**Hand-over after the customer visit: seven-axis collaborative arm**

The customer sells automation kits to machine builders, who bolt an arm onto loading stations and battery-driven carts. They want a light seven-axis arm that works beside people and can swing its elbow round a fixture while the tool stays put. They expect 1,500 a year.

What they need:
- 5 kg at the tool face, 610 mm from the shoulder axis, held outstretched as long as the machine waits.
- Under 9 kg in all, so that one person can fit it. There is no room for a control cabinet.
- A foot within a 130 mm circle; plugs and aerial may stand out on one side. Four M5 bolts on a 96 mm circle hold it; they will drill to our angles.
- 24 V DC, 200 W at most. The supply can't take power back.
- 150°/s at the first two joints, 200°/s at the others. Shoulder and elbow bend 110° either way; the tool turns 300° either way.
- Repeatability of 0.1 mm.
- If power fails, the load may drop 20 mm at most. A two-channel stop button must work even if the software hangs.
- IP54, with no cable outside that could snag.

Fixed interfaces:
- Tool face: six M4 on a 49 mm circle, a 3 mm dowel and a 16 mm centring recess. The gripper has a six-pole M8 plug.
- Foot: two RJ45, two USB A, size 2B push-pull sockets for supply and I/O, a radio aerial and a power button.
- Two buttons at the tool, for hand guiding and replay.

Works cost should stay under €4,000.

We have turning, milling, sheet-metal work, welding, painting, anodising and board assembly in house. Foundries, forges, moulders, extruders, and gear, motor and bearing makers supply the rest.

The designer's answer:

### What 5 kg at 610 mm asks of each joint

The level arm is the worst static case. The payload alone puts 5 × 9.81 × 0.61 = 30 Nm on the shoulder, 17 Nm on the elbow 354 mm from the tool face, and 7 Nm on the wrist at 144 mm. With the arm's own weight I estimate 41, 21 and 7.7 Nm. The arm may hold this for hours, so these are continuous torques. I rate the joints at 60, 30 and 10 Nm.

The 610 mm divides into 256 from shoulder to elbow, 210 to the wrist and 144 to the tool face. The shoulder axis is 240.5 above the table.

### Seven joints from three modules

Roll and pitch joints take turns, beginning with a roll joint in the foot. One module size for all seven would be simplest. But the large size has 552 g of motor, gear and output bearing, against 366 g for the medium and 182 g for the small. Large modules throughout would add 2 × 186 + 3 × 370 = 1,480 g and take the 7.9 kg arm past 9 kg. So J1 and J2 are large (80 across), J3 and J4 medium (69), and J5 to J7 small (57). Only three sets of parts need tooling and stock, which helps the cost.

### Links beside the joints

A fork would support each pitch joint on both sides. The shoulder joint is about 112 mm wide over its cap. A second cheek as deep as the first, 29 mm, would make that over 140, and add weight. I carry the link beyond each pitch joint on one side instead: a disc beside the drum, then a neck that sweeps back to the centre line. The crossed-roller output bearing takes the tilt. With J2 at its peak, J1's bearing sees about 107 Nm against an estimated static limit of 173.

### Gear, motor and speed

A planetary gear with only 3 arcmin of backlash would let the tool move 0.5 mm at 610 mm. Strain wave gears avoid that: 100:1 in the large joints and 80:1 in the others. At 3,000 rpm they give 180 and 225°/s.

Frameless motors of 0.8, 0.5 and 0.18 Nm give, after gear losses:
- 0.8 × 100 × 0.75 = 60 Nm
- 0.5 × 80 × 0.75 = 30 Nm
- 0.18 × 80 × 0.70 = 10 Nm

The gears have high-torque teeth on cups shortened to 18, 15 and 11 mm, so they are made to order.

Each motor has a hollow steel shaft. A 7075 tube fixed to the output runs back through it, guards the wires and carries the output's encoder ring. One board behind the motor can then read both motor and output.

### Holding the load without power

The permitted 20 mm drop allows a small pin brake. A sprung pin falls into an eight-tooth bronze star on the motor shaft. One tooth pitch is 45° at the motor, or 0.45° at J2 and 0.56° at J4 and J6. With the arm level that adds up to about 10 mm at the tool.

A rigid star would send the rotor's shock into the gear, so the star is clamped in a slipping clutch. In the large joint, 2 faces × 0.10 friction × 300 N × 9.7 mm = 0.58 Nm, or 58 Nm at the output. The medium and small joints hold 30 and 11.6 Nm.

### Power and wires inside

One drive box in the foot would need 18 motor wires through J1. At 1.3 mm each they fill 24 of the 28 mm² in its 6 mm tube, before any encoder wire. So every joint has its own drive board, and nine wires run from board to board: three for each pole, a CAN pair and a safe 24 V line. They fill about 10 mm². The tool has a limited range, so a loose coil serves J7 and no slip ring is needed.

The stop button's two channels hold two force-guided relays. These feed the safe line, which alone powers the brake coils and enables the motor bridges. A hung processor can't keep the arm moving.

Braking power goes into a 2.2 Ω resistor on the bottom plate. At 25.7 V it takes 25.7² / 2.2 = 300 W. A 133 °C thermal fuse is in series with it.

The power and controller boards, 74 and 72 across, stand one above the other in the foot under J1. The foot's ports are all on one panel. The table bolts go 30° either side of the back and 65° either side of the front, clear of that panel.

### Cast links with a path for the harness

The upper arm's wire tunnel lies 39.5 to 44 mm off the centre line, but the tube's seat opens only to 31.5. A cutter running along the tube can't reach it. The links are therefore A356 castings with sand cores, machined at the joints and painted. At 1,500 a year the patterns are soon spread, and little metal is cut away, which serves the cost aim. The foot's bore widens steadily downward, so a steel core can draw out; it is cast in a permanent die.

Sideways, J1's 60 Nm puts an estimated 25 MPa in the upper arm's neck and 37 in its disc. Cast A356-T6 endures 60 to 90. With disc and neck 7.5 mm thinner, J1's peak of 107 Nm would put 125 in the disc and 86 in the neck. Stress falls about with the square of the thickness, so the disc takes 125 × (20.1 / 27.6)² = 66 MPa at that peak, and the neck about 45. The 7.5 mm weigh about 110 g. The disc is still within the range where such castings may tire, so this needs a fatigue test. If it fails, J1's peak must be limited or the disc made thicker: 27.6 × √(66 / 60) = 29 mm would bring it down to 60 MPa.

### Joining modules to castings

A module slides into its casting, and six radial screws draw the wall onto it. Six 3 mm pins carry the load. Three would do for torque alone: at J1's peak of 107 Nm each would take 107 / (3 × 0.0365) = 980 N. Over 3 mm of wall that is about 109 MPa, against a yield of 185. Tilt from J2's peak is worse: I estimate up to 2 kN on one pin of three, or about 220 MPa if seat and screws gave no help. Of six, spread about evenly, the worst takes 2 × 107 / (6 × 0.0365) = 980 N from the tilt and 490 N across it from J1's peak, together 1,100 N, or 122 MPa. One pin stands 3° out of step, so that a module fits in one position only; this adds about 2%. All three sizes share the pattern. This joint needs a load test. The pins are tapped, so a screw can jack them out for service.

Stretched rubber bands cover screws and pins. On pitch joints the next link is screwed on axially under a sealed cap, with two dowels. O-rings seal the seats.

Module housings are turned from 6061 and output flanges from 7075. Bearings, motors, gears, solenoids, encoder rings and connectors are bought.

### Building and opening it

1. Boards and resistor go onto the bottom plate, which enters the foot from below. The panel follows, and then the rubber covers of its USB and network jacks.
2. Each module is built and run in on the bench.
3. From J1 outward, each module is plugged in on its wire loop, pushed home, pinned and screwed. The next link follows.
4. The tool board goes into the tool flange, and the flange onto J7.

To open a joint, a band or cap comes off first.

### Check against the brief

- **Payload and reach:** reach met, 610 mm. By calculation the rated 60, 30 and 10 Nm cover the 41, 21 and 7.7 Nm that 5 kg asks there, but holding it for hours isn't shown yet. J6's 10 Nm allows the load's centre only about 45 mm beyond the tool face when level. The special gears' ratings rest on no catalogue and must be proved. The motors' heat in long holds must be worked out from their winding data, and is to be tested.
- **Mass:** met, 7.9 kg of the 9 allowed.
- **Foot:** met, about 115 mm circle over the panel's corners, within the 130; the M5 circle is 96. Controller and drives are inside the arm, so it needs no cabinet.
- **Supply:** met by limiting, 24 V and 200 W. The chopper takes 300 W in short stops, but only 40 W steadily. The 300 W are enough to stop J2 alone at its peak: 107 Nm × 3.14 rad/s × 0.75 = 252 W. The controller slows joints that brake together or too often.
- **Speed:** the joints reach 180 and 225°/s. Under load this isn't shown even for one joint at a time: J2 lifting 5 kg at the asked 150°/s takes 41 × 2.6 / 0.75 = 142 W, which leaves 58 W for motor losses, the other joints and the electronics. Those must be added up before release. Missed when J2 and J4 lift 5 kg together with the arm level: the asked speeds need (41 × 2.6 + 21 × 3.5) / 0.75 = 240 W, so the controller slows them. Missed too when J2, J4 or J6 lowers 5 kg with the arm level: 0.33 m/s at the tool is only 31°/s at J2 (see power failure). Would the customer accept both?
- **Ranges:** met, ±130° at the shoulder and ±135° at the elbow for the 110° asked, and ±360° at the tool for 300°. The elbow can swing while the tool stays put, as the axes of J1 to J3 meet at the shoulder and those of J5 to J7 at the wrist. There are no hard stops; the controller also keeps the folded arm off its foot. How long the wires stand the twist at both ends of travel is to be tested.
- **Repeatability:** to be tested.
- **Work beside people:** to be tested. Contact is judged from motor current, so the contact forces must be measured. A second processor, on the power board beside the stop relays, watches speed and current over the CAN pair, and opens the relays at limits set from those forces, or when a drive stops reporting: a hung drive could otherwise push on unseen.
- **Power failure:** to be tested, at rest and while lowering. The teeth allow about 10 mm from standstill; the pin's delay and clutch slip add to that. With 5 kg coming down at 150°/s, or 1.6 m/s, it would be missed by far: the clutch's 58 Nm need 0.5 × 5 × 1.6² / (58 − 41) = 0.38 rad, or 230 mm, and even the gear's peak of 107 Nm would need 59 mm. So the controller limits lowering to a speed that tests must first show to stop within 20 mm: with 10 mm left after the teeth, at best about 1.6 × √(10 / 230) = 0.33 m/s at the tool.
- **Stop:** two channels provided; fault behaviour is to be tested.
- **IP54:** missed at the foot's panel. Plain plugs in the USB and network jacks don't seal. Rubber covers close these jacks when they aren't in use. For use in the wet, sealed jacks must be chosen and the panel laid out for them. Common 2B push-pull connectors reach only IP50, so supply and I/O need a sealed kind too. The rest is to be tested.
- **Cables:** met, none runs outside along the arm.
- **Tool face, ports and buttons:** met. The tool socket's thread has only 0.8 mm of wall along one line, so it must not be overtightened.
- **Cost:** not costed, so the €4,000 stays open until the foundry and the gear and motor makers have quoted. Three module sizes, castings, pin brakes and contact sensing by motor current instead of torque sensors serve it.

The tool also yields by up to an estimated 3.5 mm under J1's rated 60 Nm sideways. That is the price of the low mass, and it stays open: the repeatability test must show that the tool comes back within 0.1 mm after such a load, or neck and disc must be stiffened.

### Still unsafe with 5 kg beside people

The contact forces aren't measured and the lowering limit isn't proved. The model that follows lacks the sealed jacks and sealed 2B sockets. These and the other tests above hold up its release, and so do the sums of power and motor heat, the costing and the customer's answer on speed.

design.py (build123d, millimetres) builds the pieces and their assembly, and ends with product, the parts list, where each made piece names the folder of its shop programs. Its other words: bodies: what moves as one, the first standing still; joins: how the copies of a body hold; joints: a tree, each at 0 in the pose drawn; holds_by: the pair that keeps a setting, or hand, or load; stops: copies that meet at the end of a range; couples: gears, screws, belts and cables; cables: drawn only; order: each copy with the way it comes from, and how far; show: about six seconds of the product at work; stands: false if it is held, hung or bolted down; mounted: what a wall, door or bench holds; yearly: how many are made in a year; spec: the ratings, loads, sizes and flows of such a product; drives: what moves each axis; tools: tool points with their payload; unit: two parts of one bought reducer or screw; tolerances: datums, sizes and fits that matter, by piece. Part 1 of 3:

FILE: design.py
"""Seven-axis collaborative arm: 610 reach, 5 kg payload, 24 V, with its controller in the base."""

import math
from bisect import bisect
from collections import defaultdict
from functools import cache
from itertools import accumulate

from build123d import *


class Sizes:
    """A named set of sizes."""

    def __init__(self, **sizes):
        self.__dict__.update(sizes)


# ---------------------------------------------------------------- axes
SHOULDER_HEIGHT, UPPER_ARM_LENGTH, FOREARM_LENGTH, HAND_LENGTH = 240.5, 256, 210, 144
POSE = (-44, 58.5, -1, -98.5, 6.5, -77, -21)
ZERO = (90, 0, 0, 0, 0, 0, -90)  # how each output is clocked at its zero
RANGE = (178, 130, 178, 135, 178, 128, 360)

# ---------------------------------------------------------------- fits and screws
PLAY, PRESS, GLUE = 0.03, 0.02, 0.05  # on the diameter: pilots, pressed seats, bonded seats
LINK_PLAY = 0.04  # a module in its link's seat; the radial screws draw the wall onto it
SEAT_FIT, BONDED = 0.01, 0.02  # over the nominal size: bearing journals (k5) and bores (H7); bores whose ring is bonded under the spring's preload
LEAD_IN = 0.3
CORD, SEAL_CORNER, STAND_OFF = 1, 1.4, 0.1  # an O-ring in the chamfer of each seat, squeezed 16%; a disc bears on its floor, not on its mouth
PITCH = {2: 0.4, 2.5: 0.45, 3: 0.5, 4: 0.7, 8: 1}
CLEARANCE = {2: 2.4, 2.5: 2.9, 3: 3.4, 4: 4.5, 5: 5.5}
CAP_HEAD = {2: 3.8, 2.5: 4.5, 3: 5.5, 4: 7}  # ISO 4762
SUNK_HEAD, SINK = 2.24, 0.1  # ISO 10642: head over shank, and how far it lies under the surface
KEY = {2: 1.5, 2.5: 2, 3: 2.5, 4: 3}
DRILL_POINT, UNDER_REAMER = 0.3, 0.6  # a 118 degree point, in diameters; how much deeper than the reamer a drill goes
TAP_LEAD = 0.8  # thread past a screw's tip
DOWEL, SMALL_DOWEL, DOWEL_LENGTH, DOWEL_DEPTH = 3, 2.5, 8, 4.5  # ISO 2338

# ---------------------------------------------------------------- joint modules: z = 0 at the seam, the output toward +z
GAP, RIM = 0.3, 1  # half the running gap at a seam, and the bare rim on each side of it
MOUTH = GAP + RIM
GROOVE, BAND_PROUD, BAND_STRETCH = 0.3, 0.8, 1
SLEEVE = 3  # a link's seat runs this far past its band
CLEAR = 1.5  # a link is bored this far past the widest parts of its module, so that they lie near no cored wall
COLLAR_SCREWS = TIE_SCREWS = 6
TIE_START = 30
COLLAR_PIN = Sizes(d=3, thread=2, long=6, sunk=0.2, angles=(15, 75, 135, 195, 255, 312))  # pull dowels, tight in the module and a slip fit in the link: they carry a collar's load, and fit in one position only
SPIGOT_WALL = 5  # on a roll joint the output's spigot runs on past its face as a ring, which backs the collar's pins and screws
SKIRT, RELIEF = 2.5, 0.6  # gear housing: pilot for the motor housing; smaller behind its seat
CUP_BOSS, CUP_WALL, SHIM, SPACER_LIP = 2.4, 0.5, 0.15, 1.4
RING_NUT = Sizes(nose=1.2, short=0.3, slots=6, slot=3, deep=1.5)  # clamps the output bearing's outer ring, and stays short of the circular spline
NIP_SHIM = 0.2  # graded; it nips the output bearing's inner ring
HUB_DOWEL_DEPTH = 3.3  # in the wire tube's flange
WEB, BEARING_LIP, NOSE_WALL = 1.5, 0.8, 1.2  # the motor housing's front wall; its bearing stands in a nose inside the wave generator
BALL_BEARINGS = {"6802": ((15, 24, 5), 18), "6702": ((15, 21, 4), 17.6), "6701": ((12, 18, 4), 14.6)}  # sizes, and where the rings part
PLATE, PLATE_SPIGOT, SPRING_ROOM, SPRING_BITE, PLATE_LIP = 2.5, 1, 0.6, 0.2, 0.9
JOURNAL, JOURNAL_STEP = 15, 2  # the motor shaft's rear end
STATOR_KEY = Sizes(d=2, long=6, play=0.05, slot=1.2)  # a dowel through the motor housing, in a slot of the stator's stack: it clocks the terminal within 0.1 degree
TUBE, TUBE_END, TUBE_BORE, TUBE_PILOT, TUBE_PILOT_LENGTH = 9, 8, 6, 10, 4
TUBE_BEARING = (TUBE_END, 12, 3.5)  # MR128-2RS: it and the sealed front motor bearing keep the gear's grease from brake and board
# The brake's clutch, from the rear plate back, all on one collar: retaining ring, wave spring, keyed washer, star, and the collar's flange
CLUTCH = Sizes(d=17, flat=8.1, outside=21.6, play=0.2, start=0.4, groove=0.6, groove_d=16.3, ring=0.55, ring_d=20, spring=1.9, strip=0.4, washer=0.5, flange=1)
STAR, STAR_TIP, STAR_ROOT, STAR_TEETH, STAR_TOOTH = 1.5, 25.6, 22, 8, 3
STAR_UNDERCUT = 12.5  # degrees: a tooth's flank lies along the pin's side, so the load can't push the pin out
STAR_FROM = CLUTCH.start + CLUTCH.ring + CLUTCH.spring + CLUTCH.washer
SHAFT_TAIL, RING_FACE, TUBE_TAIL, STANDOFF = 7, 8.7, 8.9, 10  # behind the rear plate
OUTPUT_RING, MOTOR_RING, RING_WEB = 29.6, 36, 0.5
OUTPUT_SENSOR_AT, MOTOR_SENSOR_AT = 11.24, 19  # radii: between the output ring's two tracks, and beside the motor ring's edge
SOLENOID = Sizes(angle=225, near=13.3, far=24.3, wide=8, high=6.3, ears=6.2, ear_at=16, ear=2, pin=2.5, pin_long=8)
PIN_STROKE = round(SOLENOID.near - STAR_ROOT / 2, 1)  # from outside the star's tips to its root
PLATE_SCREW, PLATE_SCREW_ANGLES = 2.5, (55, 125, 235, 305)
TERMINAL = Sizes(pitch=3.5, pin=2, long=5, play=0.7, corner=2)  # the stator's three pins, and the window for them in the rear plate
HEAT_BLOCK = Sizes(radius=23.1, wide=9, sweep=68, screws=(-30, 30), screw=(2.5, 12), pad=1, squeezed=0.8)
BOARD, DRIVE_BOARD_HOLE, BOARD_CIRCLE, BOARD_ANGLES, BOARD_SCREW_HOLE = 1.6, 11, 44, (60, 180, 300), 2.2
DRIVE, WRIST_DRIVE = Sizes(name="Drive board", d=56, thick=BOARD), Sizes(name="Wrist drive board", d=49, thick=1.2)
BUS_IN, BUS_OUT, MOTOR_PLUG_AT, BRAKE_PLUG_AT = (-2.5, 11.5), (0, -12), 21, -21  # middles of the plugs on a drive board: (x, y), (x, y), on x and on y
BOARD_SCREW = Sizes(d=2, long=5, head=3.8, high=1.1)  # low heads, for the wrist's back wall
LINK_BITE, LINK_THREAD, SPOT_FACE = 5, 5.8, 0.5  # how far a disc's screws reach into the output, and its thread
CAP_SEAT, CAP_EDGE, CAP_CROWN, CAP_PLAY, GASKET, GASKET_SQUEEZED = 1.4, 1.9, 1.2, 0.4, 0.5, 0.4
CAP_SCREW, CAP_SCREW_LENGTH, CAP_THREAD, CAP_ANGLES, POST = 2.5, 8, 6.4, (45, 135, 225, 315), 6.5


class Module(Sizes):
    """One size of joint, with the levels of its stack from the seam back."""

    def __init__(self, **sizes):
        super().__init__(**sizes)
        (self.front_bearing, self.front_race), (self.motor_bearing, self.motor_race) = (BALL_BEARINGS[name] for name in self.motor_bearings)
        self.nose = self.front_bearing[1] + 2 * NOSE_WALL
        self.collar = MOUTH + self.lip + self.band
        self.screw_z = self.collar - self.band / 2
        self.bearing_z = -GAP - self.seal[2]
        self.cup_z = self.bearing_z - self.bearing[2]
        self.motor_z = self.cup_z - self.cup[1] - 0.5
        self.spline_z = self.motor_z + self.spline
        self.nut_z = self.spline_z + RING_NUT.short
        self.thread_z = self.cup_z - RING_NUT.nose + 0.5
        self.nut_core = round(self.nut[0] - 1.08 * self.nut[1], 1)
        self.front_z = self.motor_z - WEB
        self.nose_z = self.front_z + self.front_bearing[2] + BEARING_LIP
        self.stator_z = self.front_z - 0.5
        self.stack_z = self.stator_z - (self.stator[2] - self.stack) / 2
        self.end_z = self.stator_z - self.stator[2] - 0.4 - PLATE_SPIGOT
        self.plate_z = self.end_z - PLATE
        self.rear_z = self.plate_z + PLATE_LIP + SPRING_ROOM
        self.board_z = self.plate_z - STANDOFF
        self.seat_depth = SKIRT + 0.5 - self.motor_z
        self.bore_depth = CLEAR + (self.board.thick - self.board_z if self.board is WRIST_DRIVE else PLATE_SCREW - self.plate_z)
        self.wave_z = self.cup_z - CUP_BOSS - self.tube_flange[1] - 0.6
        self.recess_z = self.wave_z + 0.8 + self.hub_screw[1]
        self.collar_thread = self.collar_screw[1] - (self.d - self.seat) / 2 + GROOVE + SINK + TAP_LEAD
        self.pin_depth = COLLAR_PIN.long - (self.d - self.seat) / 2 + GROOVE + COLLAR_PIN.sunk + 0.2
        self.tie_thread = self.tie[1] - self.tie_z + self.motor_z + TAP_LEAD
        self.spot_face = self.cap_circle - POST - 0.5
        self.tie_counterbore = CAP_HEAD[self.tie[0]] + 0.5
        self.link_start = 90 + 180 / self.link_screws
        self.link_dowels = (90, 270 - 360 / self.link_screws)
        self.floor_z = self.flange + self.floor


# Bearings, seals, stators and rotors: (bore, outside, width). Screws: (thread, length). Ring nuts: (thread, pitch). Motor bearings: (front, rear). Clutch springs: (nested wave washers, free height, N). All inside the links
LARGE = Module(name="Large", d=80, seat=73, wall=4, lip=2, band=7, collar_screw=(3, 8), rated=60, peak=107, speed=180, ratio=100, gear_size=20,
               seal=(35, 45, 4), bearing=(30, 55, 10), race=41.5, bearing_name="RB3010", nut=(57, 0.75), cup=(51, 18), cup_boss=34, spline=7.5, spline_dowel=DOWEL, gear=70,
               tie=(3, 30), tie_circle=65, tie_z=-7.7, hub_screw=(4, 25), hub_screws=8, hub_circle=22, hub_dowel=24, tube_flange=(30, 5), recess=31,
               flange=9.5, spigot=11.3, link_screw=3, link_screws=12, link_circle=46, floor=11, cap=69, cap_circle=60,
               motor_bearings=("6802", "6802"), shaft_bore=10.6, shaft_flat=6.9, stator=(36, 60, 21), stack=15, rotor=(26, 35), torque=0.8, clutch=(4, 2.7, 300), board=DRIVE,
               grams=Sizes(bearing=120, spline=85, cup=42, wave=68, stator=188, rotor=49))
MEDIUM = Module(name="Medium", d=69, seat=63, wall=3.5, lip=1.5, band=6.5, collar_screw=(2.5, 8), rated=30, peak=56, speed=225, ratio=80, gear_size=17,
                seal=(30, 40, 4), bearing=(25, 47, 9), race=36, bearing_name="for size 17 gear sets", nut=(49, 0.75), cup=(43, 15), cup_boss=28, spline=6.5, spline_dowel=DOWEL, gear=60,
                tie=(2.5, 25), tie_circle=55, tie_z=-8, hub_screw=(3, 20), hub_screws=8, hub_circle=18, hub_dowel=19, tube_flange=(24, 3.5), recess=25,
                flange=8.5, spigot=10.6, link_screw=3, link_screws=8, link_circle=36, floor=3, cap=59, cap_circle=51,
                motor_bearings=("6702", "6802"), shaft_bore=10.6, shaft_flat=6.9, stator=(31, 50, 20), stack=14, rotor=(22, 30), torque=0.5, clutch=(3, 2.6, 195), board=DRIVE,
                grams=Sizes(bearing=80, spline=61, cup=26, wave=43, stator=121, rotor=35))
SMALL = Module(name="Small", d=57, seat=51, wall=3.2, lip=1.2, band=6, collar_screw=(2.5, 6), rated=10, peak=25, speed=225, ratio=80, gear_size=14,
               seal=(24, 32, 4), bearing=(20, 36, 8), race=27, bearing_name="RB2008", nut=(38, 0.5), cup=(34.5, 11), cup_boss=23, spline=6, spline_dowel=SMALL_DOWEL, gear=48,
               tie=(2.5, 25), tie_circle=43, tie_z=-3.8, hub_screw=(2.5, 20), hub_screws=6, hub_circle=15, hub_dowel=15, tube_flange=(20, 3.5), recess=21,
               flange=8, spigot=9.4, link_screw=2.5, link_screws=6, link_circle=28, floor=3, cap=48, cap_circle=40,
               motor_bearings=("6701", "6702"), shaft_bore=9.6, shaft_flat=5.6, stator=(24, 38, 14.5), stack=10.5, rotor=(19, 23.2), torque=0.18, clutch=(1, 2.7, 75), board=WRIST_DRIVE,
               grams=Sizes(bearing=40, spline=36, cup=14, wave=21, stator=60, rotor=11))
SPLINE_DOWEL_ANGLES, SPLINE_SLOT, SPLINE_DOWEL_ZONE = (0, 180), 0.4, 0.03  # the circular spline's radial slots are this much longer than wide; where the dowels may stand, from its pilot
# Sums, large / medium / small, in N m. The level arm with 5 kg asks 41 / 21 / 7.7.
#   Motor x ratio x 0.75 (small: 0.7): 60 / 30 / 10, at 3000 rpm. Peak: the gear's limit.
#   At the peak the cup's wall takes 53 / 39 / 28 MPa of shear and the teeth 67 / 57 / 42 MPa. The cup cones by 0.02 / 0.03 / 0.04 rad, less than that of an ultra-flat set.
#   Flexspline on its friction shim (0.5): 264 / 119 / 50. Circular spline by friction (0.15) on the housing's shoulder, and dowels: 160 / 115 / 68. Disc link likewise: 144 / 87 / 47.
#   The ring nuts, tightened to 90 / 65 / 30, clamp the output bearings with 9 / 7.5 / 4.5 kN.
#   A collar on its six pins alone (150 MPa on the cast wall) holds a torque of 296 / 212 / 172, and a tilt of 145 / 104 / 84.
#   The pins stand 1.5 / 1.5 / 1.3 diameters from the end of a roll joint's spigot, which tears out at 5.8 / 6.9 / 5.6 kN; with J2 at its peak a pin gets 1 / 0.8 / 0.5.
#   The output bearings bear a static tilt of 173 / 107 / 42. With J2 at its peak they and the collars get 107 / 78 / 35.
#   The clutches run oiled: two faces, radius 9.7, friction 0.10 to 0.14. At 0.10 and without the gear's friction they hold 58 / 30 / 11.6 at the joint, and 51 / 26 / 10 if the
#   spring's squeeze of 0.8 (medium: 0.7) is 0.1 short. At 0.14 and with the gear's friction they pass 109 / 57 / 23: about the gear's peak, and half of what it stands in an emergency stop.
#   Bent sideways by J1's 60, the upper arm takes 25 MPa in its neck and 37 in its disc (at the peak 45 and 66), and the tool gives way by up to 3.5 mm. With 5 kg held out sideways
#   the forearm takes 27 and 38 MPa, and the tool sags by 0.5 to 1.1 mm. Cast A356-T6 endures 60 to 90 MPa, and yields at 185.
# All screws are of class 12.9 or 10.9, and go in with a medium thread locker, which also seals the countersunk heads.
MODULES = (LARGE, LARGE, MEDIUM, MEDIUM, SMALL, SMALL, SMALL)


# ---------------------------------------------------------------- links
class Link(Sizes):
    """A drum about Y, open toward +Y, on a neck that runs down -Z to a round foot. seam: the y of the pitch joint's seam; length: to the roll joint's seam.
    rows: (distance down from the axis, y of the back, y of the neck's front, the neck's half width, radius of the back's edge). flare: from where to where a disc's tunnel widens.
    way: a corner of the harness, (y, z) in a drum's link and y in a disc's; loop: how far its slack reaches."""

    def __init__(self, **sizes):
        super().__init__(**sizes)
        self.disc = self.seam < 0
        self.mouth = self.seam - (MOUTH + STAND_OFF if self.disc else self.drum.collar)
        self.face = self.seam - self.rows[0][1]
        self.at_mouth = Plane((0, self.seam, 0), x_dir=(1, 0, 0), z_dir=(0, -1, 0)).location
        self.at_foot = Pos(0, 0, -self.length)


BACK_DRAFT = 0.02
TUNNEL, TUNNEL_CORNER, BAY = 16, 1.5, 43  # for the harness, through a disc link's neck; the circle that the line plug needs under the cap
SHOULDER = Link(name="Shoulder", drum=LARGE, foot=LARGE, seam=18.5, length=102, crown=3.5, blend=28, notch=50, way=(-39, -48), loop=20,
                rows=[(-40, -58, -12, 8, 5), (-20, -61, -12, 12, 5), (0, -62, -10, 19, 6), (20, -60.5, -7, 23, 9), (36, -57, -5, 24, 16), (51, -51, -1, 25, 23),
                      (59, -47, 4, 26.5, 25), (66, -44, 13, 30, 28), (71, -42.5, 25, 34, 33), (76, -41, 35, 38, 38), (84, -40, 40, 40, 40), (102, -40, 40, 40, 40)])
UPPER_ARM = Link(name="Upper arm", drum=LARGE, foot=MEDIUM, seam=-SHOULDER.seam, length=154, crown=0, blend=21, notch=44, flare=(50, 78), way=-22, loop=21,
                 rows=[(-40, -47.5, -26, 8, 5), (0, -47.5, -26, 19, 5), (22, -47.5, -24, 24, 5), (35, -47.5, -22, 24, 6), (44, -47.5, -21, 24, 10), (52, -47, -14, 24.5, 15),
                       (58, -46, -2, 26, 20), (64, -44.6, 15, 28.5, 25), (72, -42.3, 27, 31, 29), (86, -38.2, 33, 33.5, 33), (112, -34.5, 34.5, 34.5, 34.5), (154, -34.5, 34.5, 34.5, 34.5)])
ELBOW = Link(name="Elbow", drum=MEDIUM, foot=MEDIUM, seam=16, length=UPPER_ARM_LENGTH - UPPER_ARM.length, crown=3, blend=25, notch=45, way=(-38, -42), loop=18,
             rows=[(-35, -55.5, -12, 8, 5), (-18, -58, -12, 11, 5), (0, -59, -10, 18, 6), (18, -58, -7, 22, 9), (33, -55, -5, 24.5, 15), (48, -50, -1, 25.5, 22),
                   (60, -45, 6, 27, 25), (70, -41, 16, 29.5, 28), (79, -37.5, 27, 32.5, 32), (89, -34.5, 34.5, 34.5, 34.5), (102, -34.5, 34.5, 34.5, 34.5)])
FOREARM = Link(name="Forearm", drum=MEDIUM, foot=SMALL, seam=-ELBOW.seam, length=126, crown=0, blend=18, notch=38, flare=(44, 64), way=-21.5, loop=15,
               rows=[(-35, -35.5, -23, 7, 4.5), (0, -35.5, -23, 15, 4.5), (19, -35.5, -21, 19, 4.5), (30, -35.5, -20, 19.5, 5.5), (39, -35, -18.5, 19, 9), (46, -34.5, -14, 19.5, 13),
                     (50, -34, -3, 21, 16), (54, -33.5, 12, 23, 20), (59, -32.5, 23, 25.5, 24), (68, -31, 28.5, 28.5, 28), (92, -28.5, 28.5, 28.5, 28.5), (126, -28.5, 28.5, 28.5, 28.5)])
WRIST = Link(name="Wrist", drum=SMALL, foot=SMALL, seam=14.5, length=FOREARM_LENGTH - FOREARM.length, crown=2, blend=20, notch=37, way=(-31, -37), loop=14,
             rows=[(-29, -46.5, -10, 7, 4.5), (-15, -48.5, -10, 9, 4.5), (0, -49, -9, 14, 5), (15, -48.5, -7, 17, 7), (28, -46.5, -6, 18.5, 12), (40, -41.5, -3, 19.5, 17),
                   (48, -37.5, 1, 20.5, 19), (55, -34, 10, 23, 22), (62, -31, 22, 26.5, 26), (70, -28.5, 28.5, 28.5, 28.5), (84, -28.5, 28.5, 28.5, 28.5)])
HAND = Link(name="Hand", drum=SMALL, foot=SMALL, seam=-WRIST.seam, length=117, crown=0, blend=15, notch=32, flare=(35, 53), way=-21.5, loop=15,
            rows=[(-29, -33.5, -21, 6, 4), (0, -33.5, -21, 13, 4), (15, -33.5, -20, 17, 4), (25, -33.5, -18.5, 17.5, 5), (34, -33, -17, 17.5, 8), (41, -32.5, -13, 18.5, 12),
                  (45, -32, -3, 20.5, 16), (48, -31.5, 12, 23.5, 21), (52, -31, 23, 26.5, 25), (60, -30, 28.5, 28.5, 28), (80, -28.5, 28.5, 28.5, 28.5), (117, -28.5, 28.5, 28.5, 28.5)])
LINKS = (SHOULDER, UPPER_ARM, ELBOW, FOREARM, WRIST, HAND)

# ---------------------------------------------------------------- base and panel
BASE_HEIGHT = SHOULDER_HEIGHT - SHOULDER.length
FLARE = [(55, 0), (54.4, 11), (52, 22), (47.3, 35), (43.8, 47), (42, 60), (40.9, 78)]  # (radius, height)
DRAFT = 1
BASE_BORE, BASE_TOP_BORE = 78, 69.6  # at the floor and at the seam
BOLT, BOLT_CIRCLE, BOLT_ANGLES, POCKET, POCKET_FLOOR = 5, 96, (-25, 60, 120, 205), 10.5, 8
PANEL_WIDTH, PANEL_HEIGHT, PANEL, PANEL_Y = 67, 71, 2, -46.5
FRONT, PANEL_WINDOW = PANEL_Y + PANEL + GASKET_SQUEEZED, 54  # the panel's seat; the opening in its gasket
BOSS_WIDTH, BOSS_BLEND, TUNNEL_WIDTH, TUNNEL_HEIGHT = 69.6, 2, 56, 67.5
PANEL_SCREWS, PANEL_SCREW, PANEL_THREAD = [(x, z) for x in (-30.5, 30.5) for z in (8, 68)], 2.5, 5
ANTENNA_AT, IO_AT, SUPPLY_AT, BUTTON_AT = (-16.5, 62.5), (-16.5, 47.5), (-16.5, 25), (14.5, 25)  # (x, z)
USB_AT, USB, LAN_AT, LAN = [(2.5, 61.5), (18.7, 61.5)], (13.2, 5.8), (10.6, 45.7), (30, 13.4)  # USB A and two RJ45
SMA, SMA_PITCH, ROUND_SOCKET, BUTTON, CUT_PLAY = 6.35, 25.4 / 36, 15, 16, 0.3  # threads: 1/4-36, M15 x 1, M16 x 1
SOCKET_LENGTH, BUTTON_LENGTH, PANEL_NUT = 20, 21, 3  # behind the panel
PORT_COVER = Sizes(lap=2, thick=2, deep=6, tight=0.1)  # how far a cover laps over its jacks; its stems' length, and their squeeze in the ports
EARTH_Z, EARTH_THREAD = 36, 5
BOTTOM, BOTTOM_RECESS, BOTTOM_PLAY, BOTTOM_CIRCLE, BOTTOM_ANGLES, BOTTOM_THREAD = 3, 106, 0.4, 94, (25, 90, 155, 222, 318), 6
BOTTOM_GASKET, FOOT, FOOT_BLEND = 1, 12, 6.5  # a solid foot stands under each bolt
BOTTOM_CLEAR, STOP_WASHER = 0.5, (3.2, 9, 0.8)  # the plate lies above the feet, drawn up hard on washers that limit its gasket's squeeze
BOTTOM_TOP = BOTTOM_CLEAR + BOTTOM
RECESS_DEPTH = BOTTOM_TOP + STOP_WASHER[2]
POSTS, SHORT_POST, LONG_POST, POWER_BOARD, CONTROLLER_BOARD = [(-26, -18), (26, -18), (20, 25), (-20, 25)], 5, 45, 74, 72
POWER_Z = BOTTOM_TOP + SHORT_POST
CONTROLLER_Z = POWER_Z + BOARD + LONG_POST
PROCESSOR = Sizes(at=(3.5, 2), high=3, socket=(-11, -9))  # the controller's module, and its socket for the antenna's lead
RESISTOR, RESISTOR_AT = (49, 36, 1), (0, 3)  # the chopper's, flat on the bottom plate
THERMAL_FUSE, THERMAL_FUSE_AT = (8, 11, 2.5), (-3.5, -6.5)  # bonded on the resistor's face and in series with it
TONGUE, HARNESS_Y = (-6, 26.2, -43.5), 32.5  # the controller board's tongue (left, right, front); where the harness rises
ARM_PLUG_AT, LINK_PLUG_AT, IO_PLUG_AT, SUPPLY_PLUG_AT, BUTTON_PLUG_AT, RESISTOR_PLUG_AT = (0, 21), (-27, 6), (-16.5, -12), (-16.5, -8), (14.5, -17.5), (-1.5, -27)

# ---------------------------------------------------------------- tool flange: z = 0 at its seam, the socket toward +y
TOOL_FACE = HAND_LENGTH - HAND.length
TOOL_CIRCLE, TOOL_HOLES, TOOL_SCREW, TOOL_THREAD, TOOL_DOWEL_ANGLE, TOOL_RECESS = 49, 6, 4, 5.5, 225, (16, 3)
TOOL_ROOM, TOOL_LEDGE, TOOL_POCKET, INSULATOR = 41, 21, (26, 1.8), 0.5  # the pocket leaves 0.8 over the board's parts of 1.5
TOOL_BOARD_Z = TOOL_LEDGE - INSULATOR
TOOL_BOARD, TOOL_BOARD_CIRCLE, TOOL_BOARD_ANGLES, TOOL_BOARD_THREAD = 39, 32, (52, 128, 205, 335), 3.7
TOOL_BUTTON_ANGLES, TOOL_BUTTON_Z, TOOL_SOCKET_Z, TOOL_FLAT, TOOL_PORT, TOOL_SPOT, TOOL_SPOT_FACE = (20, 160), 16.2, 14.5, 27.5, 8, 10, 10.5  # ports: M8 x 1
BLOCK = Sizes(wide=15, long=14, high=7, corner=3.5, edge=0.8, hole=8.2, flat=14.1)
TOOL_BUS_AT, TOOL_PORT_AT, TOOL_KEY_AT = -11, 7, 11  # radii of the sockets on the tool board: each has a free run for its plug

# ---------------------------------------------------------------- plugs, each a socket with its plug in: (wide, deep, high)
BUS_PLUG, MOTOR_PLUG, BRAKE_PLUG, SIGNAL_PLUG, SUPPLY_PLUG = (24.8, 8, 2.2), (11, 4.6, 8), (4, 3, 4.4), (11, 4.2, 6), (10.2, 5.2, 8)
LINK_PLUG, TOOL_BUS_PLUG, KEY_PLUG, PORT_PLUG = (15, 4.2, 6), (16.8, 8, 2.2), (4, 5, 3), (11, 7, 3.2)
SUPPLY_PITCH, PLUG_PIN = 5, 1.8  # XT30; a board's holes for its pins and the motor plug's
LINE_PLUG, LINE_PLUG_FROM = (19.2, 12, 3.4), 5.2  # in the harness, at the output of J1 to J6
POWER_WIRE, SIGNAL_WIRE, WIRE_BEND, HARNESS_TURN = 1.3, 0.9, 4, 11  # 0.5 and 0.2 mm2, in ETFE; the least radius of a wire, and the width of the bundle's U-turn
# The bus's nine wires: three for each pole, the CAN pair and the safe rail. Each has its place in a row, as in the grommets, and in a bundle of three by three, as in bushes and tubes.
WIRES = [Sizes(colour=colour, d=d, row=middle + k * d, bundle=(column, k * d), to_tool=k < 1)
         for colours, d, middle, column in ((["red"] * 3, POWER_WIRE, -1.5 * (POWER_WIRE + SIGNAL_WIRE), -(POWER_WIRE + SIGNAL_WIRE) / 2), (["white", "green", "yellow"], SIGNAL_WIRE, 0, 0),
                                            (["black"] * 3, POWER_WIRE, 1.5 * (POWER_WIRE + SIGNAL_WIRE), (POWER_WIRE + SIGNAL_WIRE) / 2)) for k, colour in zip((-1, 0, 1), colours)]
WIRE_ROW, RESISTOR_WIRE = sum(wire.d for wire in WIRES), 1.6
BUSH, GROMMET = Sizes(bore=4.7, lip=13, lip_thick=0.5, long=1.9), (TUNNEL, 10, 4.5)  # split rubber grips for the harness: in each drive board's hole; (wide, long, high) in each disc's tunnel
BASE_LOOP, TOOL_COIL = (-12, 38.5), (13.4, 12, 10, 13.5)  # the harness's slack: (y, z) of its far end; (half width, half length, z from, z to)
LOOP_LIFT = 3.4  # a roll joint's service loop lies this far behind its plug


# ================================================================ sketches and tools that many pieces share
def chamfered(corners):
    """The points of a closed outline through (diameter, z) corners; a third number is that corner's chamfer."""
    points = []
    for before, (d, z, *cut), after in zip(corners[-1:] + corners, corners, corners[1:] + corners[:1]):
        for other in (before, after) if cut else ():
            share = cut[0] / math.hypot((other[0] - d) / 2, other[1] - z)
            points.append((d + (other[0] - d) * share, z + (other[1] - z) * share))
        points += [] if cut else [(d, z)]
    return points


def half_section(corners):
    """The sketch to revolve about Z."""
    return Face(Wire.make_polygon([(d / 2, 0, z) for d, z in chamfered(corners)]))


def ring(bore, outside, z0, z1, edge=0.0):
    """The corners of a plain ring."""
    cut = (edge,) if edge else ()
    return [(outside, z0, *cut), (outside, z1, *cut), (bore, z1, *cut[:bore > 0]), (bore, z0, *cut[:bore > 0])]


def turned(corners):
    return Solid.revolve(half_section(corners), 360, Axis.Z)


def reamed(d, depth):
    """A blind reamed hole, with what the drill left under it."""
    core, deep = round(d - 0.2, 1), depth + UNDER_REAMER
    return turned([(0, 0), (d, 0), (d, -depth), (core, -depth), (core, -deep), (0, -deep - DRILL_POINT * core)])


def tap_drill(thread, depth):
    """Diameter and depth of the hole under a thread."""
    return thread - PITCH[thread], depth + 1.6 * PITCH[thread]


def tapped(thread, depth):
    """A blind tapped hole, down from z = 0."""
    core, deep = tap_drill(thread, depth)
    return turned([(0, 0), (thread, 0), (thread, -depth), (core, -depth), (core, -deep), (0, -deep - DRILL_POINT * core)])


def countersunk(thread, depth, over=0.0):
    """A clearance hole for a countersunk screw, down from z = 0; its cone goes on up by over."""
    top, hole = SUNK_HEAD * thread + 2 * SINK, CLEARANCE[thread]
    return turned([(0, over), (top + 2 * over, over), (hole, (hole - top) / 2), (hole, -depth), (0, -depth)])


def drilled(d, depth):
    """A blind drilled hole, down from z = 0."""
    return turned([(0, 0), (d, 0), (d, -depth), (0, -depth - DRILL_POINT * d)])


def spaced(count, start=0):
    return [start + 360 * k / count for k in range(count)]


def on_circle(d, z, angles, down=False):
    """Places on a bolt circle, looking up, or down."""
    return [Rot(0, 0, a) * Pos(d / 2, 0, z) * Rot(180 * down, 0, 0) for a in angles]


def radial(d, z, angles=tuple(spaced(COLLAR_SCREWS))):
    """Places round a cylinder, looking outward."""
    return [Rot(0, 0, a) * Pos(d / 2, 0, z) * Rot(0, 90, 0) for a in angles]


def collar_pins(s, holds):
    """Where the pins enter a link's collar, in that end's frame. One that holds a module's housing faces it, and so has the pattern mirrored."""
    return radial(s.d - 2 * GROOVE, s.screw_z, [-a if holds else a for a in COLLAR_PIN.angles])


def on_panel(x, z, behind=0):
    return Pos(x, PANEL_Y + behind, z) * Rot(90, 0, 0)


def flatted(d, flat):
    """The sketch of the motor shaft's end, with its flat toward +x."""
    a = math.degrees(math.acos(flat / (d / 2)))
    arc = Edge.make_circle(d / 2, start_angle=a, end_angle=360 - a)
    return Face(Wire([arc, Edge.make_line(arc @ 1, arc @ 0)]))


# ================================================================ the links' skin
def between(rows, at):
    """The row at that distance, on curves that pass through the given rows and never overshoot them."""
    at = min(max(at, rows[0][0]), rows[-1][0] - 1e-9)
    k = bisect([row[0] for row in rows], at) - 1
    rate = lambda n, i: (rows[n + 1][i] - rows[n][i]) / (rows[n + 1][0] - rows[n][0]) if 0 <= n < len(rows) - 1 else 0
    mean = lambda p, q: 2 * p * q / (p + q) if p * q > 0 else 0
    h = rows[k + 1][0] - rows[k][0]
    t = (at - rows[k][0]) / h
    return [(1 + 2 * t) * (1 - t) ** 2 * rows[k][i] + t * t * (3 - 2 * t) * rows[k + 1][i]
            + h * t * (1 - t) * ((1 - t) * mean(rate(k - 1, i), rate(k, i)) - t * mean(rate(k, i), rate(k + 1, i))) for i in range(1, len(rows[0]))]


def outside(link, x, y, z):
    """How far a point lies outside the link: drum and neck with a fillet between them, cut off by the crowned back with its round edge."""
    back, front, half, edge = between(link.rows, -z)
    r, centre = link.drum.d / 2, back + edge
    drum = math.hypot(x, z) - r
    neck = (math.hypot(x / half, max(y - centre, 0) / (front - centre)) - 1) * half + max(z + r / 4, 0)
    fillet = link.blend * math.tanh(max(link.mouth - y, 1e-6) / link.blend * 3)
    side = min(drum, neck) - max(fillet - abs(drum - neck), 0) ** 3 / (6 * fillet ** 2) + edge
    crown = (link.crown * (x / r) ** 2 + BACK_DRAFT * (math.hypot(x, 2) - 2)) * max(1 - (2 * edge / link.foot.d) ** 2, 0)
    behind = centre + crown - y
    return math.hypot(max(side, 0), max(behind, 0)) + min(max(side, behind), 0) - edge


def section(link, station, points, wall=0.0):
    """Points round the link, or round its hollow. From the mouth (station 0) the sections fan about the notch under the drum, then go down to the foot (station 2)."""
    def inside(p):
        here = outside(link, *p)
        if not wall or here > 0:
            return here < 0
        slope = [outside(link, *(c + 0.01 * (i == k) for i, c in enumerate(p))) - here for k in range(3)]
        ways = [(slope[0] + lean * p[0], slope[1], slope[2] + lean * p[2]) for lean in ((0, 1e-4, 3e-4, 8e-4) if link.disc else (0,))]
        return all(outside(link, *(c + wall * rise / math.hypot(*way, 1e-9) for c, rise in zip(p, way))) < 0 for way in ways)

    def reach(du, dv):
        near, step = 0, 4 / math.hypot(du, dv)
        while inside(place(middle + (near + step) * du, (near + step) * dv)):
            near += step
        for _ in range(12):
            step /= 2
            near += step * inside(place(middle + (near + step) * du, (near + step) * dv))
        return near

    mouth, notch = link.mouth - wall * link.disc, link.notch - wall * link.disc / 2
    turn = math.pi / 2 * (station if station < 0.8 else 1 - max(1.2 - station, 0) ** 2 / 0.8)
    z = -notch - (link.length - link.foot.collar - notch) * (station - 1 if station > 1.2 else max(station - 0.8, 0) ** 2 / 0.8)
    place = lambda u, v: (v, mouth - u * math.sin(turn), z + u * math.cos(turn))
    within = [u for u in range(0 if station < 1.2 else -80, 130, 2) if inside(place(u, 0))]
    middle = (within[0] + within[-1]) / 2
    middle += (reach(1, 0) - reach(-1, 0)) / 2
    long, wide = reach(1, 0), reach(0, 1)
    ways = [(long * math.cos(a), wide * math.sin(a)) for a in (math.pi * k / points for k in range(points + 1))]
    side = [Vector(place(middle + (t := reach(du, dv)) * du, t * dv)) for du, dv in ways]
    return side + [Vector(-p.X, p.Y, p.Z) for p in side[-2:0:-1]]


@cache
def stations(link, count, samples=400):
    """Where the sections lie: closer together where the link curves, and at its ends."""
    outline = [section(link, 2 * k / samples, 1) for k in range(samples + 1)]
    ways = [[q - p for p, q in zip(a, b)] for a, b in zip(outline, outline[1:])]
    steps = [max(p.length + 0.15 * p.get_angle(q) for p, q in zip(a, b)) for a, b in zip(ways, ways[1:] + ways[-1:])]
    for _ in range(12):
        steps = [(a + b + c) / 3 for a, b, c in zip(steps[:1] + steps, steps, steps[1:] + steps[-1:])]
    run = [0, *accumulate(steps)]
    marks = [(min(bisect(run, s := run[-1] * k / count), samples) - 1, s) for k in (0, 0.1, 0.4, *range(1, count), count - 0.4, count - 0.1, count)]
    return [2 * (i + (s - run[i]) / steps[i]) / samples for i, s in marks]


def lofted(outlines):
    """The solid through the sections, each of two splines that meet at the link's sides."""
    n, wires = len(outlines[0]), []
    for points in outlines:
        halves = [[points[(first + k) % n] for k in range(-1, n // 2 + 2)] for first in (n // 4, 3 * n // 4)]
        wires.append(Wire([Edge.make_spline(p[1:-1], [(p[2] - p[0]) * 0.499, (p[-1] - p[-3]) * 0.501], parameters=list(range(n // 2 + 1)), scale=False) for p in halves]))
    return Solid.make_loft(wires)


@cache
def skin(link):
    return lofted([section(link, station, 32) for station in stations(link, 60)])


@cache
def room(link):
    """The hollow: the skin's sections, one wall further in, and on past both ends."""
    mouth, *rest, foot = [section(link, station, 24, link.foot.wall) for station in stations(link, 44)]
    return lofted([[p + Vector(0, 0.2, 0) for p in mouth], *rest, [p - Vector(0, 0, 0.2) for p in foot]])


def collar_section(s, stock=0.0):
    """A link's end, from its seam inward: lip, groove for the band, and the seat that takes the module. stock: what the casting has more."""
    floor, bore, edge = s.d - 2 * GROOVE, s.seat - 2 * stock, () if stock else (SEAL_CORNER,)
    return [(s.d, MOUTH - stock), (s.d, MOUTH + s.lip), (floor, MOUTH + s.lip), (floor, s.collar + SLEEVE), (bore, s.collar + SLEEVE), (bore, MOUTH - stock, *edge)]


@cache
def disc_room(link):
    """A disc link's hollow. Disc and neck are solid round a tunnel for the harness, which flares into the tube."""
    floor, wide, (start, end) = link.seam - link.drum.floor_z - SPOT_FACE, link.foot.d, link.flare
    with BuildPart() as part:
        for z, across, front in ((0, TUNNEL, floor), (start, TUNNEL, floor), (end, wide, wide / 2), (link.length + 1, wide, wide / 2)):
            with BuildSketch(Plane.XY.offset(-z)), Locations((0, front)):
                RectangleRounded(across, front + wide, TUNNEL_CORNER, align=(Align.CENTER, Align.MAX))
        loft(ruled=True)
        add(room(link), mode=Mode.INTERSECT)
    return part.part


def bay(link):
    """The room for the line plug, where the pocket under the cap is too small for it."""
    floor = link.drum.floor_z + SPOT_FACE + TUNNEL_CORNER + 0.5
    with BuildPart() as part:
        with BuildSketch(Plane.XY.offset(floor)):
            Circle(BAY / 2)
            Rectangle(LINE_PLUG[0] + 2, BAY, align=(Align.CENTER, Align.MAX), mode=Mode.INTERSECT)
        extrude(amount=link.face - floor)
    return part.part


@cache
def make_drum_link(link):
    """Shoulder, elbow and wrist: the foot sits on a roll joint's output, and the drum holds a pitch module."""
    s = link.drum
    with BuildPart() as part:
        add(skin(link))
        add(room(link), mode=Mode.SUBTRACT)
        with Locations(link.at_mouth, link.at_foot):
            add(turned(collar_section(s)))
            with Locations(radial(s.d - 2 * GROOVE, s.screw_z)):  # under the bands
                add(countersunk(s.collar_screw[0], 4, over=2 * GROOVE), mode=Mode.SUBTRACT)
        for end, depth, holds in ((link.at_mouth, s.bore_depth, True), (link.at_foot, s.collar + SLEEVE, False)):
            with Locations(end):
                add(turned(ring(0, s.seat, MOUTH + 2, depth)), mode=Mode.SUBTRACT)
                with Locations(collar_pins(s, holds)):  # under the bands
                    Hole((COLLAR_PIN.d + PRESS) / 2, depth=4)
    return part.part


@cache
def make_disc_link(link):
    """Upper arm, forearm and hand: the disc is screwed to a pitch joint's output, and the tube holds a roll module."""
    s, tube = link.drum, link.foot
    top, seat, plug_room = s.floor_z, link.face - CAP_SEAT, bay(link)
    with BuildPart() as part:
        add(skin(link))
        add(disc_room(link), mode=Mode.SUBTRACT)
        with Locations(link.at_foot):
            add(turned(collar_section(tube)))
            add(turned(ring(0, tube.seat, MOUTH + 2, tube.bore_depth)), mode=Mode.SUBTRACT)
            with Locations(radial(tube.d - 2 * GROOVE, tube.screw_z)):  # under the band
                add(countersunk(tube.collar_screw[0], 4, over=2 * GROOVE), mode=Mode.SUBTRACT)
            with Locations(collar_pins(tube, holds=True)):  # under the band
                Hole((COLLAR_PIN.d + PRESS) / 2, depth=4)
        with Locations(link.at_mouth):
            add(turned([(0, MOUTH), (s.seat + 2 * SEAL_CORNER, MOUTH), (s.seat, MOUTH + SEAL_CORNER), (s.seat, s.flange), (s.recess, s.flange), (s.recess, top),
                        (s.spot_face, top), (s.spot_face, seat), (s.cap, seat), (s.cap, link.face + 2), (0, link.face + 2)]), mode=Mode.SUBTRACT)
            if s.spot_face < BAY:
                add(plug_room, mode=Mode.SUBTRACT)
            with Locations(on_circle(s.cap_circle, seat, CAP_ANGLES)):
                add(tapped(CAP_SCREW, CAP_THREAD), mode=Mode.SUBTRACT)
            with Locations(on_circle(s.link_circle, top, spaced(s.link_screws, s.link_start))):
                Hole(CLEARANCE[s.link_screw] / 2, depth=s.floor + 0.5)
            with Locations(on_circle(s.link_circle, top, s.link_dowels)):
                Hole((DOWEL + PRESS) / 2, depth=s.floor + 0.5)
    return part.part


@cache
def make_band(s):
    """A rubber band that covers the screws of a collar, drawn as moulded: its bore is smaller than its groove."""
    bore = s.d - 2 * GROOVE - BAND_STRETCH
    with BuildPart() as part:
        with BuildSketch(Plane.XZ) as sketch:
            with Locations((bore / 2, 0)):
                Rectangle((s.d - bore) / 2 + BAND_PROUD, s.band, align=(Align.MIN, Align.CENTER))
            fillet(sketch.vertices().group_by(Axis.X)[-1], BAND_PROUD)
        revolve(axis=Axis.Z)
    return part.part


def cap_dome(s):
    """Radius of the cap's crown, and its height at the screws."""
    r = (s.cap - CAP_PLAY) / 2 - LEAD_IN
    radius = (r * r + CAP_CROWN ** 2) / (2 * CAP_CROWN)
    return radius, CAP_EDGE + CAP_CROWN - radius + math.sqrt(radius ** 2 - (s.cap_circle / 2) ** 2)


@cache
def make_cap(s):
    r, (radius, screw_z) = (s.cap - CAP_PLAY) / 2, cap_dome(s)
    with BuildPart() as part:
        with BuildSketch(Plane.XZ):
            with BuildLine():
                Polyline((0, CAP_EDGE + CAP_CROWN), (0, 0), (r - LEAD_IN, 0), (r, LEAD_IN), (r, CAP_EDGE - LEAD_IN), (r - LEAD_IN, CAP_EDGE))
                RadiusArc((0, CAP_EDGE + CAP_CROWN), (r - LEAD_IN, CAP_EDGE), radius)
            make_face()
        revolve(axis=Axis.Z)
        with Locations(on_circle(s.cap_circle, screw_z - SINK, CAP_ANGLES)):
            add(countersunk(CAP_SCREW, 4, over=1), rotation=(0, 0, 90), mode=Mode.SUBTRACT)
    return part.part


@cache
def make_gasket(s):
    """Under the cap."""
    with BuildPart() as part:
        with BuildSketch():
            Circle((s.cap - CAP_PLAY) / 2)
            Circle(s.cap_circle / 2 - 5, mode=Mode.SUBTRACT)
            with Locations(on_circle(s.cap_circle, 0, CAP_ANGLES)):
                Circle(1.5, mode=Mode.SUBTRACT)
        extrude(amount=GASKET)
    return part.part


# ================================================================ the joint modules' own pieces
def gear_housing_section(s, threaded=True):
    rear, seat, behind, bore = s.motor_z - SKIRT, s.seat - LINK_PLAY, -s.collar - SLEEVE, s.bearing[1] + SEAT_FIT
    thread = [(s.nut[0], s.spline_z), (s.nut[0], s.thread_z), (s.nut_core, s.thread_z)] if threaded else [(s.nut_core, s.spline_z, (s.nut[0] - s.nut_core) / 2)]
    return [(s.d - 0.4, -GAP, 0.2), (s.d - 0.4, -MOUTH), (seat, -MOUTH), (seat, behind + 1.5), (seat - RELIEF, behind + 0.5), (seat - RELIEF, rear),
            (s.gear + PLAY, rear, LEAD_IN), (s.gear + PLAY, s.spline_z), *thread, (s.nut_core, s.cup_z + 0.5),
            (bore, s.cup_z + 0.5, LEAD_IN), (bore, s.bearing_z), (s.seal[1], s.bearing_z), (s.seal[1], -GAP, LEAD_IN)]


@cache
def make_gear_housing(s):
    """Sits in the link's collar, and holds seal and output bearing. The circular spline lies flat on its shoulder, under the tie screws."""
    with BuildPart() as part:
        revolve(half_section(gear_housing_section(s)), Axis.Z)
        with Locations(on_circle(s.tie_circle, -GAP, spaced(TIE_SCREWS, TIE_START))):
            CounterBoreHole(CLEARANCE[s.tie[0]] / 2, s.tie_counterbore / 2, -GAP - s.tie_z, depth=-s.spline_z)
        with Locations(on_circle(s.tie_circle, s.spline_z, SPLINE_DOWEL_ANGLES, down=True)):
            add(reamed(s.spline_dowel - PRESS, DOWEL_DEPTH), mode=Mode.SUBTRACT)
        with Locations(radial(s.seat, -s.screw_z)):
            add(tapped(s.collar_screw[0], s.collar_thread), mode=Mode.SUBTRACT)
        with Locations(radial(s.seat, -s.screw_z, COLLAR_PIN.angles)):
            add(reamed(COLLAR_PIN.d - PRESS, s.pin_depth), mode=Mode.SUBTRACT)
    return part.part


def spacer_section(s):
    (thread, pitch), bore, lip, nose, step = s.nut, s.cup[0] + 1.2, s.race + 4, s.nut_core - 0.2, s.cup_z - RING_NUT.nose
    return [(nose, s.cup_z, 0.2), (nose, step + 0.4 * pitch), (thread, step), (thread, s.nut_z, 0.4 * pitch), (bore, s.nut_z), (bore, s.cup_z - SPACER_LIP, LEAD_IN), (lip, s.cup_z - SPACER_LIP), (lip, s.cup_z)]


@cache
def make_spacer(s):
    """A steel ring nut, screwed down on the output bearing's outer ring by a castellated socket, and set with thread locker."""
    k = RING_NUT
    with BuildPart() as part:
        revolve(half_section(spacer_section(s)), Axis.Z)
        with Locations(on_circle(s.nut_core, s.nut_z, spaced(k.slots))):
            Box(2 * k.slot, k.slot, 2 * k.deep, mode=Mode.SUBTRACT)
    return part.part


def motor_housing_section(s):
    boss, bore, nose = s.nose, s.front_bearing[1] + BONDED, s.nose_z
    return [(boss, nose, LEAD_IN), (boss, s.motor_z), (s.gear, s.motor_z, LEAD_IN), (s.gear, s.end_z, LEAD_IN),
            (s.stator[1] + GLUE, s.end_z, LEAD_IN), (s.stator[1] + GLUE, s.stack_z), (s.stator[1] - 2, s.stack_z), (s.stator[1] - 2, s.front_z),
            (bore, s.front_z, LEAD_IN), (bore, nose - BEARING_LIP), (s.front_race + 1.4, nose - BEARING_LIP), (s.front_race + 1.4, nose)]


def plate_screws(s):
    """Thread, circle and angles of what holds the rear plate: screws, or on the small size the board's standoffs."""
    return (PLATE_SCREW, s.tie_circle, PLATE_SCREW_ANGLES) if s.board is DRIVE else (2, BOARD_CIRCLE, BOARD_ANGLES)


PLATE_THREAD = {2: 4.2, 2.5: 6.3}


def stator_key(s):
    """Where the stator's key enters the motor housing: at the middle of the stack, in line with the terminal."""
    return radial(s.gear, s.stack_z - s.stack / 2, [0])

@cache
def make_motor_housing(s):
    thread, circle, angles = plate_screws(s)
    with BuildPart() as part:
        revolve(half_section(motor_housing_section(s)), Axis.Z)
        with Locations(on_circle(s.tie_circle, s.motor_z, spaced(TIE_SCREWS, TIE_START))):
            add(tapped(s.tie[0], s.tie_thread), mode=Mode.SUBTRACT)
        with Locations(on_circle(circle, s.end_z, angles, down=True)):
            add(tapped(thread, PLATE_THREAD[thread]), mode=Mode.SUBTRACT)
        with Locations(stator_key(s)):
            Hole((STATOR_KEY.d - PRESS) / 2, depth=STATOR_KEY.long)
    return part.part


def rear_plate_section(s):
    boss, bore, front = min(s.motor_bearing[1] + 3, s.stator[0] - 0.8), s.motor_bearing[1] + BONDED, s.rear_z + s.motor_bearing[2]
    spigot, lip = s.stator[1] + GLUE - PLAY, s.motor_race + 0.8
    return [(boss, front), (boss, s.end_z + PLATE_SPIGOT), (spigot, s.end_z + PLATE_SPIGOT, LEAD_IN), (spigot, s.end_z), (s.gear, s.end_z), (s.gear, s.plate_z, LEAD_IN),
            (lip, s.plate_z), (lip, s.plate_z + PLATE_LIP), (bore, s.plate_z + PLATE_LIP), (bore, front, LEAD_IN)]


def brake_screws(s):
    """Places of the solenoid's two screws, on the rear plate's back."""
    return [Rot(0, 0, SOLENOID.angle) * Pos(SOLENOID.ear_at, y, s.plate_z) * Rot(180, 0, 0) for y in (-SOLENOID.ears, SOLENOID.ears)]


def plate_threads(s):
    """The rear plate's tapped holes, by thread: for the solenoid, and on the two larger sizes for standoffs and heat block."""
    if s.board is WRIST_DRIVE:
        return {2: brake_screws(s)}
    return {2: brake_screws(s) + on_circle(BOARD_CIRCLE, s.plate_z, BOARD_ANGLES), HEAT_BLOCK.screw[0]: on_circle(2 * HEAT_BLOCK.radius, s.plate_z, HEAT_BLOCK.screws)}


def terminal_span(s):
    """From where to where the stator's terminal block reaches along x: on the small size it steps outward, to clear the encoder ring."""
    return min(MOTOR_PLUG_AT - MOTOR_PLUG[1] / 2, s.stator[1] / 2 - 4.5), MOTOR_PLUG_AT + MOTOR_PLUG[1] / 2


def window_sketch(near, far):
    """The room round the motor's plug."""
    return Pos((near + far) / 2, 0) * RectangleRounded(far - near + 2 * TERMINAL.play, MOTOR_PLUG[0] + 2, TERMINAL.corner)


def plate_window(s):
    """On the small size it is open to the rim."""
    near, far = terminal_span(s)
    return window_sketch(near, far + 2 * (s.board is WRIST_DRIVE))


@cache
def make_rear_plate(s):
    """Closes the motor, and carries its rear bearing, the brake and the drive board."""
    (thread, circle, angles), window = plate_screws(s), plate_window(s)
    with BuildPart() as part:
        revolve(half_section(rear_plate_section(s)), Axis.Z)
        with Locations(on_circle(circle, s.plate_z, angles)):
            Hole(CLEARANCE[thread] / 2)
        for size, places in plate_threads(s).items():
            with Locations(places):
                Hole(size / 2)  # tapped
        extrude(window, amount=s.plate_z, dir=(0, 0, 1), mode=Mode.SUBTRACT)
    return part.part


def heat_sketch():
    """An arc along the drive board's rim, behind its bridge, with a notch for the motor's plug."""
    k = HEAT_BLOCK
    return SlotArc(Edge.make_circle(k.radius, start_angle=-k.sweep / 2, end_angle=k.sweep / 2), k.wide), window_sketch(MOTOR_PLUG_AT - k.wide, MOTOR_PLUG_AT + MOTOR_PLUG[1] / 2)


@cache
def make_heat_block():
    """Takes the bridge's heat (4.6 W at 12 A) from the board to the rear plate, and so to housing and link: the board runs 20 K over them. z = 0 lies on the plate."""
    k, (arc, notch) = HEAT_BLOCK, heat_sketch()
    with BuildPart() as part:
        extrude(arc - notch, amount=STANDOFF - k.squeezed, dir=(0, 0, 1))
        with Locations(on_circle(2 * k.radius, STANDOFF - k.squeezed, k.screws)):
            add(countersunk(k.screw[0], STANDOFF), mode=Mode.SUBTRACT)
    return part.part


@cache
def make_heat_pad():
    """Insulating gap filler of 6 W/mK, self-adhesive, between heat block and board."""
    arc, notch = heat_sketch()
    with BuildPart() as part:
        extrude(arc - notch, amount=HEAT_BLOCK.pad, dir=(0, 0, 1))
    return part.part


def shaft_section(s):
    journal, seat, tail, rear = JOURNAL + SEAT_FIT, s.rotor[0] - GLUE, s.plate_z - SHAFT_TAIL, s.rear_z + s.motor_bearing[2]
    pocket, front, step, shoulder = TUBE_BEARING[1] + BONDED, s.front_bearing[0] + SEAT_FIT, s.front_bearing[0] + JOURNAL_STEP, JOURNAL + JOURNAL_STEP
    return [(front, s.wave_z, LEAD_IN), (front, s.front_z), (step, s.front_z), (step, s.stack_z + 1.5), (seat + 2, s.stack_z + 1.5), (seat + 2, s.stack_z),
            (seat, s.stack_z), (seat, s.stack_z - s.stack, LEAD_IN), (shoulder, s.stack_z - s.stack), (shoulder, rear), (journal, rear), (journal, tail, LEAD_IN),
            (pocket, tail, 0.2), (pocket, tail + TUBE_BEARING[2]), (s.shaft_bore, tail + TUBE_BEARING[2]), (s.shaft_bore, s.wave_z, 0.2)]


@cache
def make_motor_shaft(s):
    """Its flat drives the wave generator."""
    with BuildPart() as part:
        revolve(half_section(shaft_section(s)), Axis.Z)
        with Locations((s.shaft_flat, 0, s.nose_z - BEARING_LIP)):
            Box(2, JOURNAL, s.cup[1], align=(Align.MIN, Align.CENTER, Align.MIN), mode=Mode.SUBTRACT)
    return part.part


def hub_dowel(s, z, down=False):
    """The place of the dowel that keeps wire tube, flexspline, friction shim and output flange in line for the hub screws."""
    return on_circle(s.hub_dowel, z, [180 / s.hub_screws], down)


def output_flange_section(s, roll):
    spigot, hollow, hub, shoulder = s.seat - LINK_PLAY, s.seat - 2 * SPIGOT_WALL, s.bearing[0] + SEAT_FIT, s.bearing_z + NIP_SHIM
    end = [(hollow, s.flange), (hollow, s.spigot, LEAD_IN), (spigot, s.spigot, 0.5)] if roll else [(spigot, s.flange, 0.5)]
    return [*end, (spigot, MOUTH), (s.d - 0.4, MOUTH), (s.d - 0.4, GAP, 0.2), (s.seal[0], GAP), (s.seal[0], shoulder, LEAD_IN), (hub, shoulder), (hub, s.cup_z, LEAD_IN),
            (TUBE_PILOT, s.cup_z, LEAD_IN), (TUBE_PILOT, s.recess_z, LEAD_IN), (s.recess, s.recess_z), (s.recess, s.flange, LEAD_IN)]


@cache
def make_output_flange(s, roll):
    """Takes the next link: by radial screws and pins in a long spigot on a roll joint, by axial screws and two dowels in its face on a pitch joint."""
    with BuildPart() as part:
        revolve(half_section(output_flange_section(s, roll)), Axis.Z)
        with Locations(on_circle(s.hub_circle, s.recess_z, spaced(s.hub_screws))):
            Hole(CLEARANCE[s.hub_screw[0]] / 2)
        with Locations(hub_dowel(s, s.cup_z, down=True)):
            add(drilled(SMALL_DOWEL + 0.1, HUB_DOWEL_DEPTH), mode=Mode.SUBTRACT)
        if roll:
            with Locations(radial(s.seat, s.screw_z)):
                add(tapped(s.collar_screw[0], s.collar_thread), mode=Mode.SUBTRACT)
            with Locations(radial(s.seat, s.screw_z, COLLAR_PIN.angles)):
                add(reamed(COLLAR_PIN.d - PRESS, s.pin_depth), mode=Mode.SUBTRACT)
        else:
            with Locations(on_circle(s.link_circle, s.flange, spaced(s.link_screws, s.link_start))):
                add(tapped(s.link_screw, LINK_THREAD), mode=Mode.SUBTRACT)
            with Locations(on_circle(s.link_circle, s.flange, s.link_dowels)):
                add(reamed(DOWEL - PRESS, DOWEL_DEPTH), mode=Mode.SUBTRACT)
    return part.part


def wire_tube_section(s):
    front, (flange, thick), step, tail = s.cup_z - CUP_BOSS, s.tube_flange, s.plate_z - SHAFT_TAIL + TUBE_BEARING[2], s.plate_z - TUBE_TAIL
    return [(TUBE_PILOT - PLAY, s.cup_z + TUBE_PILOT_LENGTH, LEAD_IN), (TUBE_PILOT - PLAY, front), (flange, front, LEAD_IN), (flange, front - thick, LEAD_IN), (TUBE, front - thick),
            (TUBE, step), (TUBE_END - SEAT_FIT, step), (TUBE_END - SEAT_FIT, tail, 0.2), (TUBE_BORE, tail, LEAD_IN), (TUBE_BORE, s.cup_z + TUBE_PILOT_LENGTH, LEAD_IN)]


@cache
def make_wire_tube(s):
    """Clamps the flexspline to the output, keeps the wires off the motor shaft, and carries the output encoder's ring."""
    with BuildPart() as part:
        revolve(half_section(wire_tube_section(s)), Axis.Z)
        with Locations(on_circle(s.hub_circle, s.cup_z, spaced(s.hub_screws))):
            Hole(s.hub_screw[0] / 2)  # tapped
        with Locations(hub_dowel(s, s.cup_z)):
            Hole((SMALL_DOWEL - PRESS) / 2)
    return part.part


@cache
def make_brake_star():
    """The solenoid's sprung pin drops between its teeth when the power goes. It is the clutch's friction disc, and slips in a stop at speed."""
    with BuildPart() as part:
        with BuildSketch():
            Circle(STAR_ROOT / 2)
            with PolarLocations(STAR_TIP / 2, STAR_TEETH, start_angle=180 / STAR_TEETH):
                Trapezoid(STAR_TOOTH, STAR_TIP - STAR_ROOT, 90 - STAR_UNDERCUT, rotation=90, align=(Align.CENTER, Align.MIN))
            Circle((CLUTCH.d + CLUTCH.play) / 2, mode=Mode.SUBTRACT)
        extrude(amount=STAR)
    return part.part


@cache
def make_brake_washer():
    """Turns with the collar on its two flats, and keeps the spring's crests off the star."""
    k = CLUTCH
    with BuildPart() as part:
        with BuildSketch():
            Circle((k.d + k.play) / 2)
            Rectangle(2 * k.flat + k.play, k.outside, mode=Mode.INTERSECT)
        bore = extrude(amount=k.washer, mode=Mode.PRIVATE)
        Cylinder(k.outside / 2, k.washer, align=(Align.CENTER, Align.CENTER, Align.MIN))
        add(bore, mode=Mode.SUBTRACT)
    return part.part


def brake_collar_section(groove=True):
    k, front, flange, bore = CLUTCH, PLATE_LIP + SPRING_ROOM, -STAR_FROM - STAR, JOURNAL + SEAT_FIT - PRESS
    notch = [(k.d, -k.start), (k.groove_d, -k.start), (k.groove_d, -k.start - k.groove), (k.d, -k.start - k.groove)] * groove
    return [(k.d, front, 0.2), *notch, (k.d, flange), (k.outside, flange), (k.outside, flange - k.flange), (k.d, flange - k.flange), (k.d, -SHAFT_TAIL, 0.2), (bore, -SHAFT_TAIL, 0.2), (bore, front, LEAD_IN)]


@cache
def make_brake_collar():
    """Pressed on the motor shaft up to the rear bearing's inner ring. Its flange and its ring's groove take the clutch's spring force between them; z = 0 is the rear plate's back."""
    k = CLUTCH
    with BuildPart() as part:
        revolve(half_section(brake_collar_section()), Axis.Z)
        with Locations(on_circle(2 * k.flat, -STAR_FROM - k.washer, (0, 180))):
            Box(1, k.d, k.d, align=(Align.MIN, Align.CENTER, Align.MIN), mode=Mode.SUBTRACT)
    return part.part
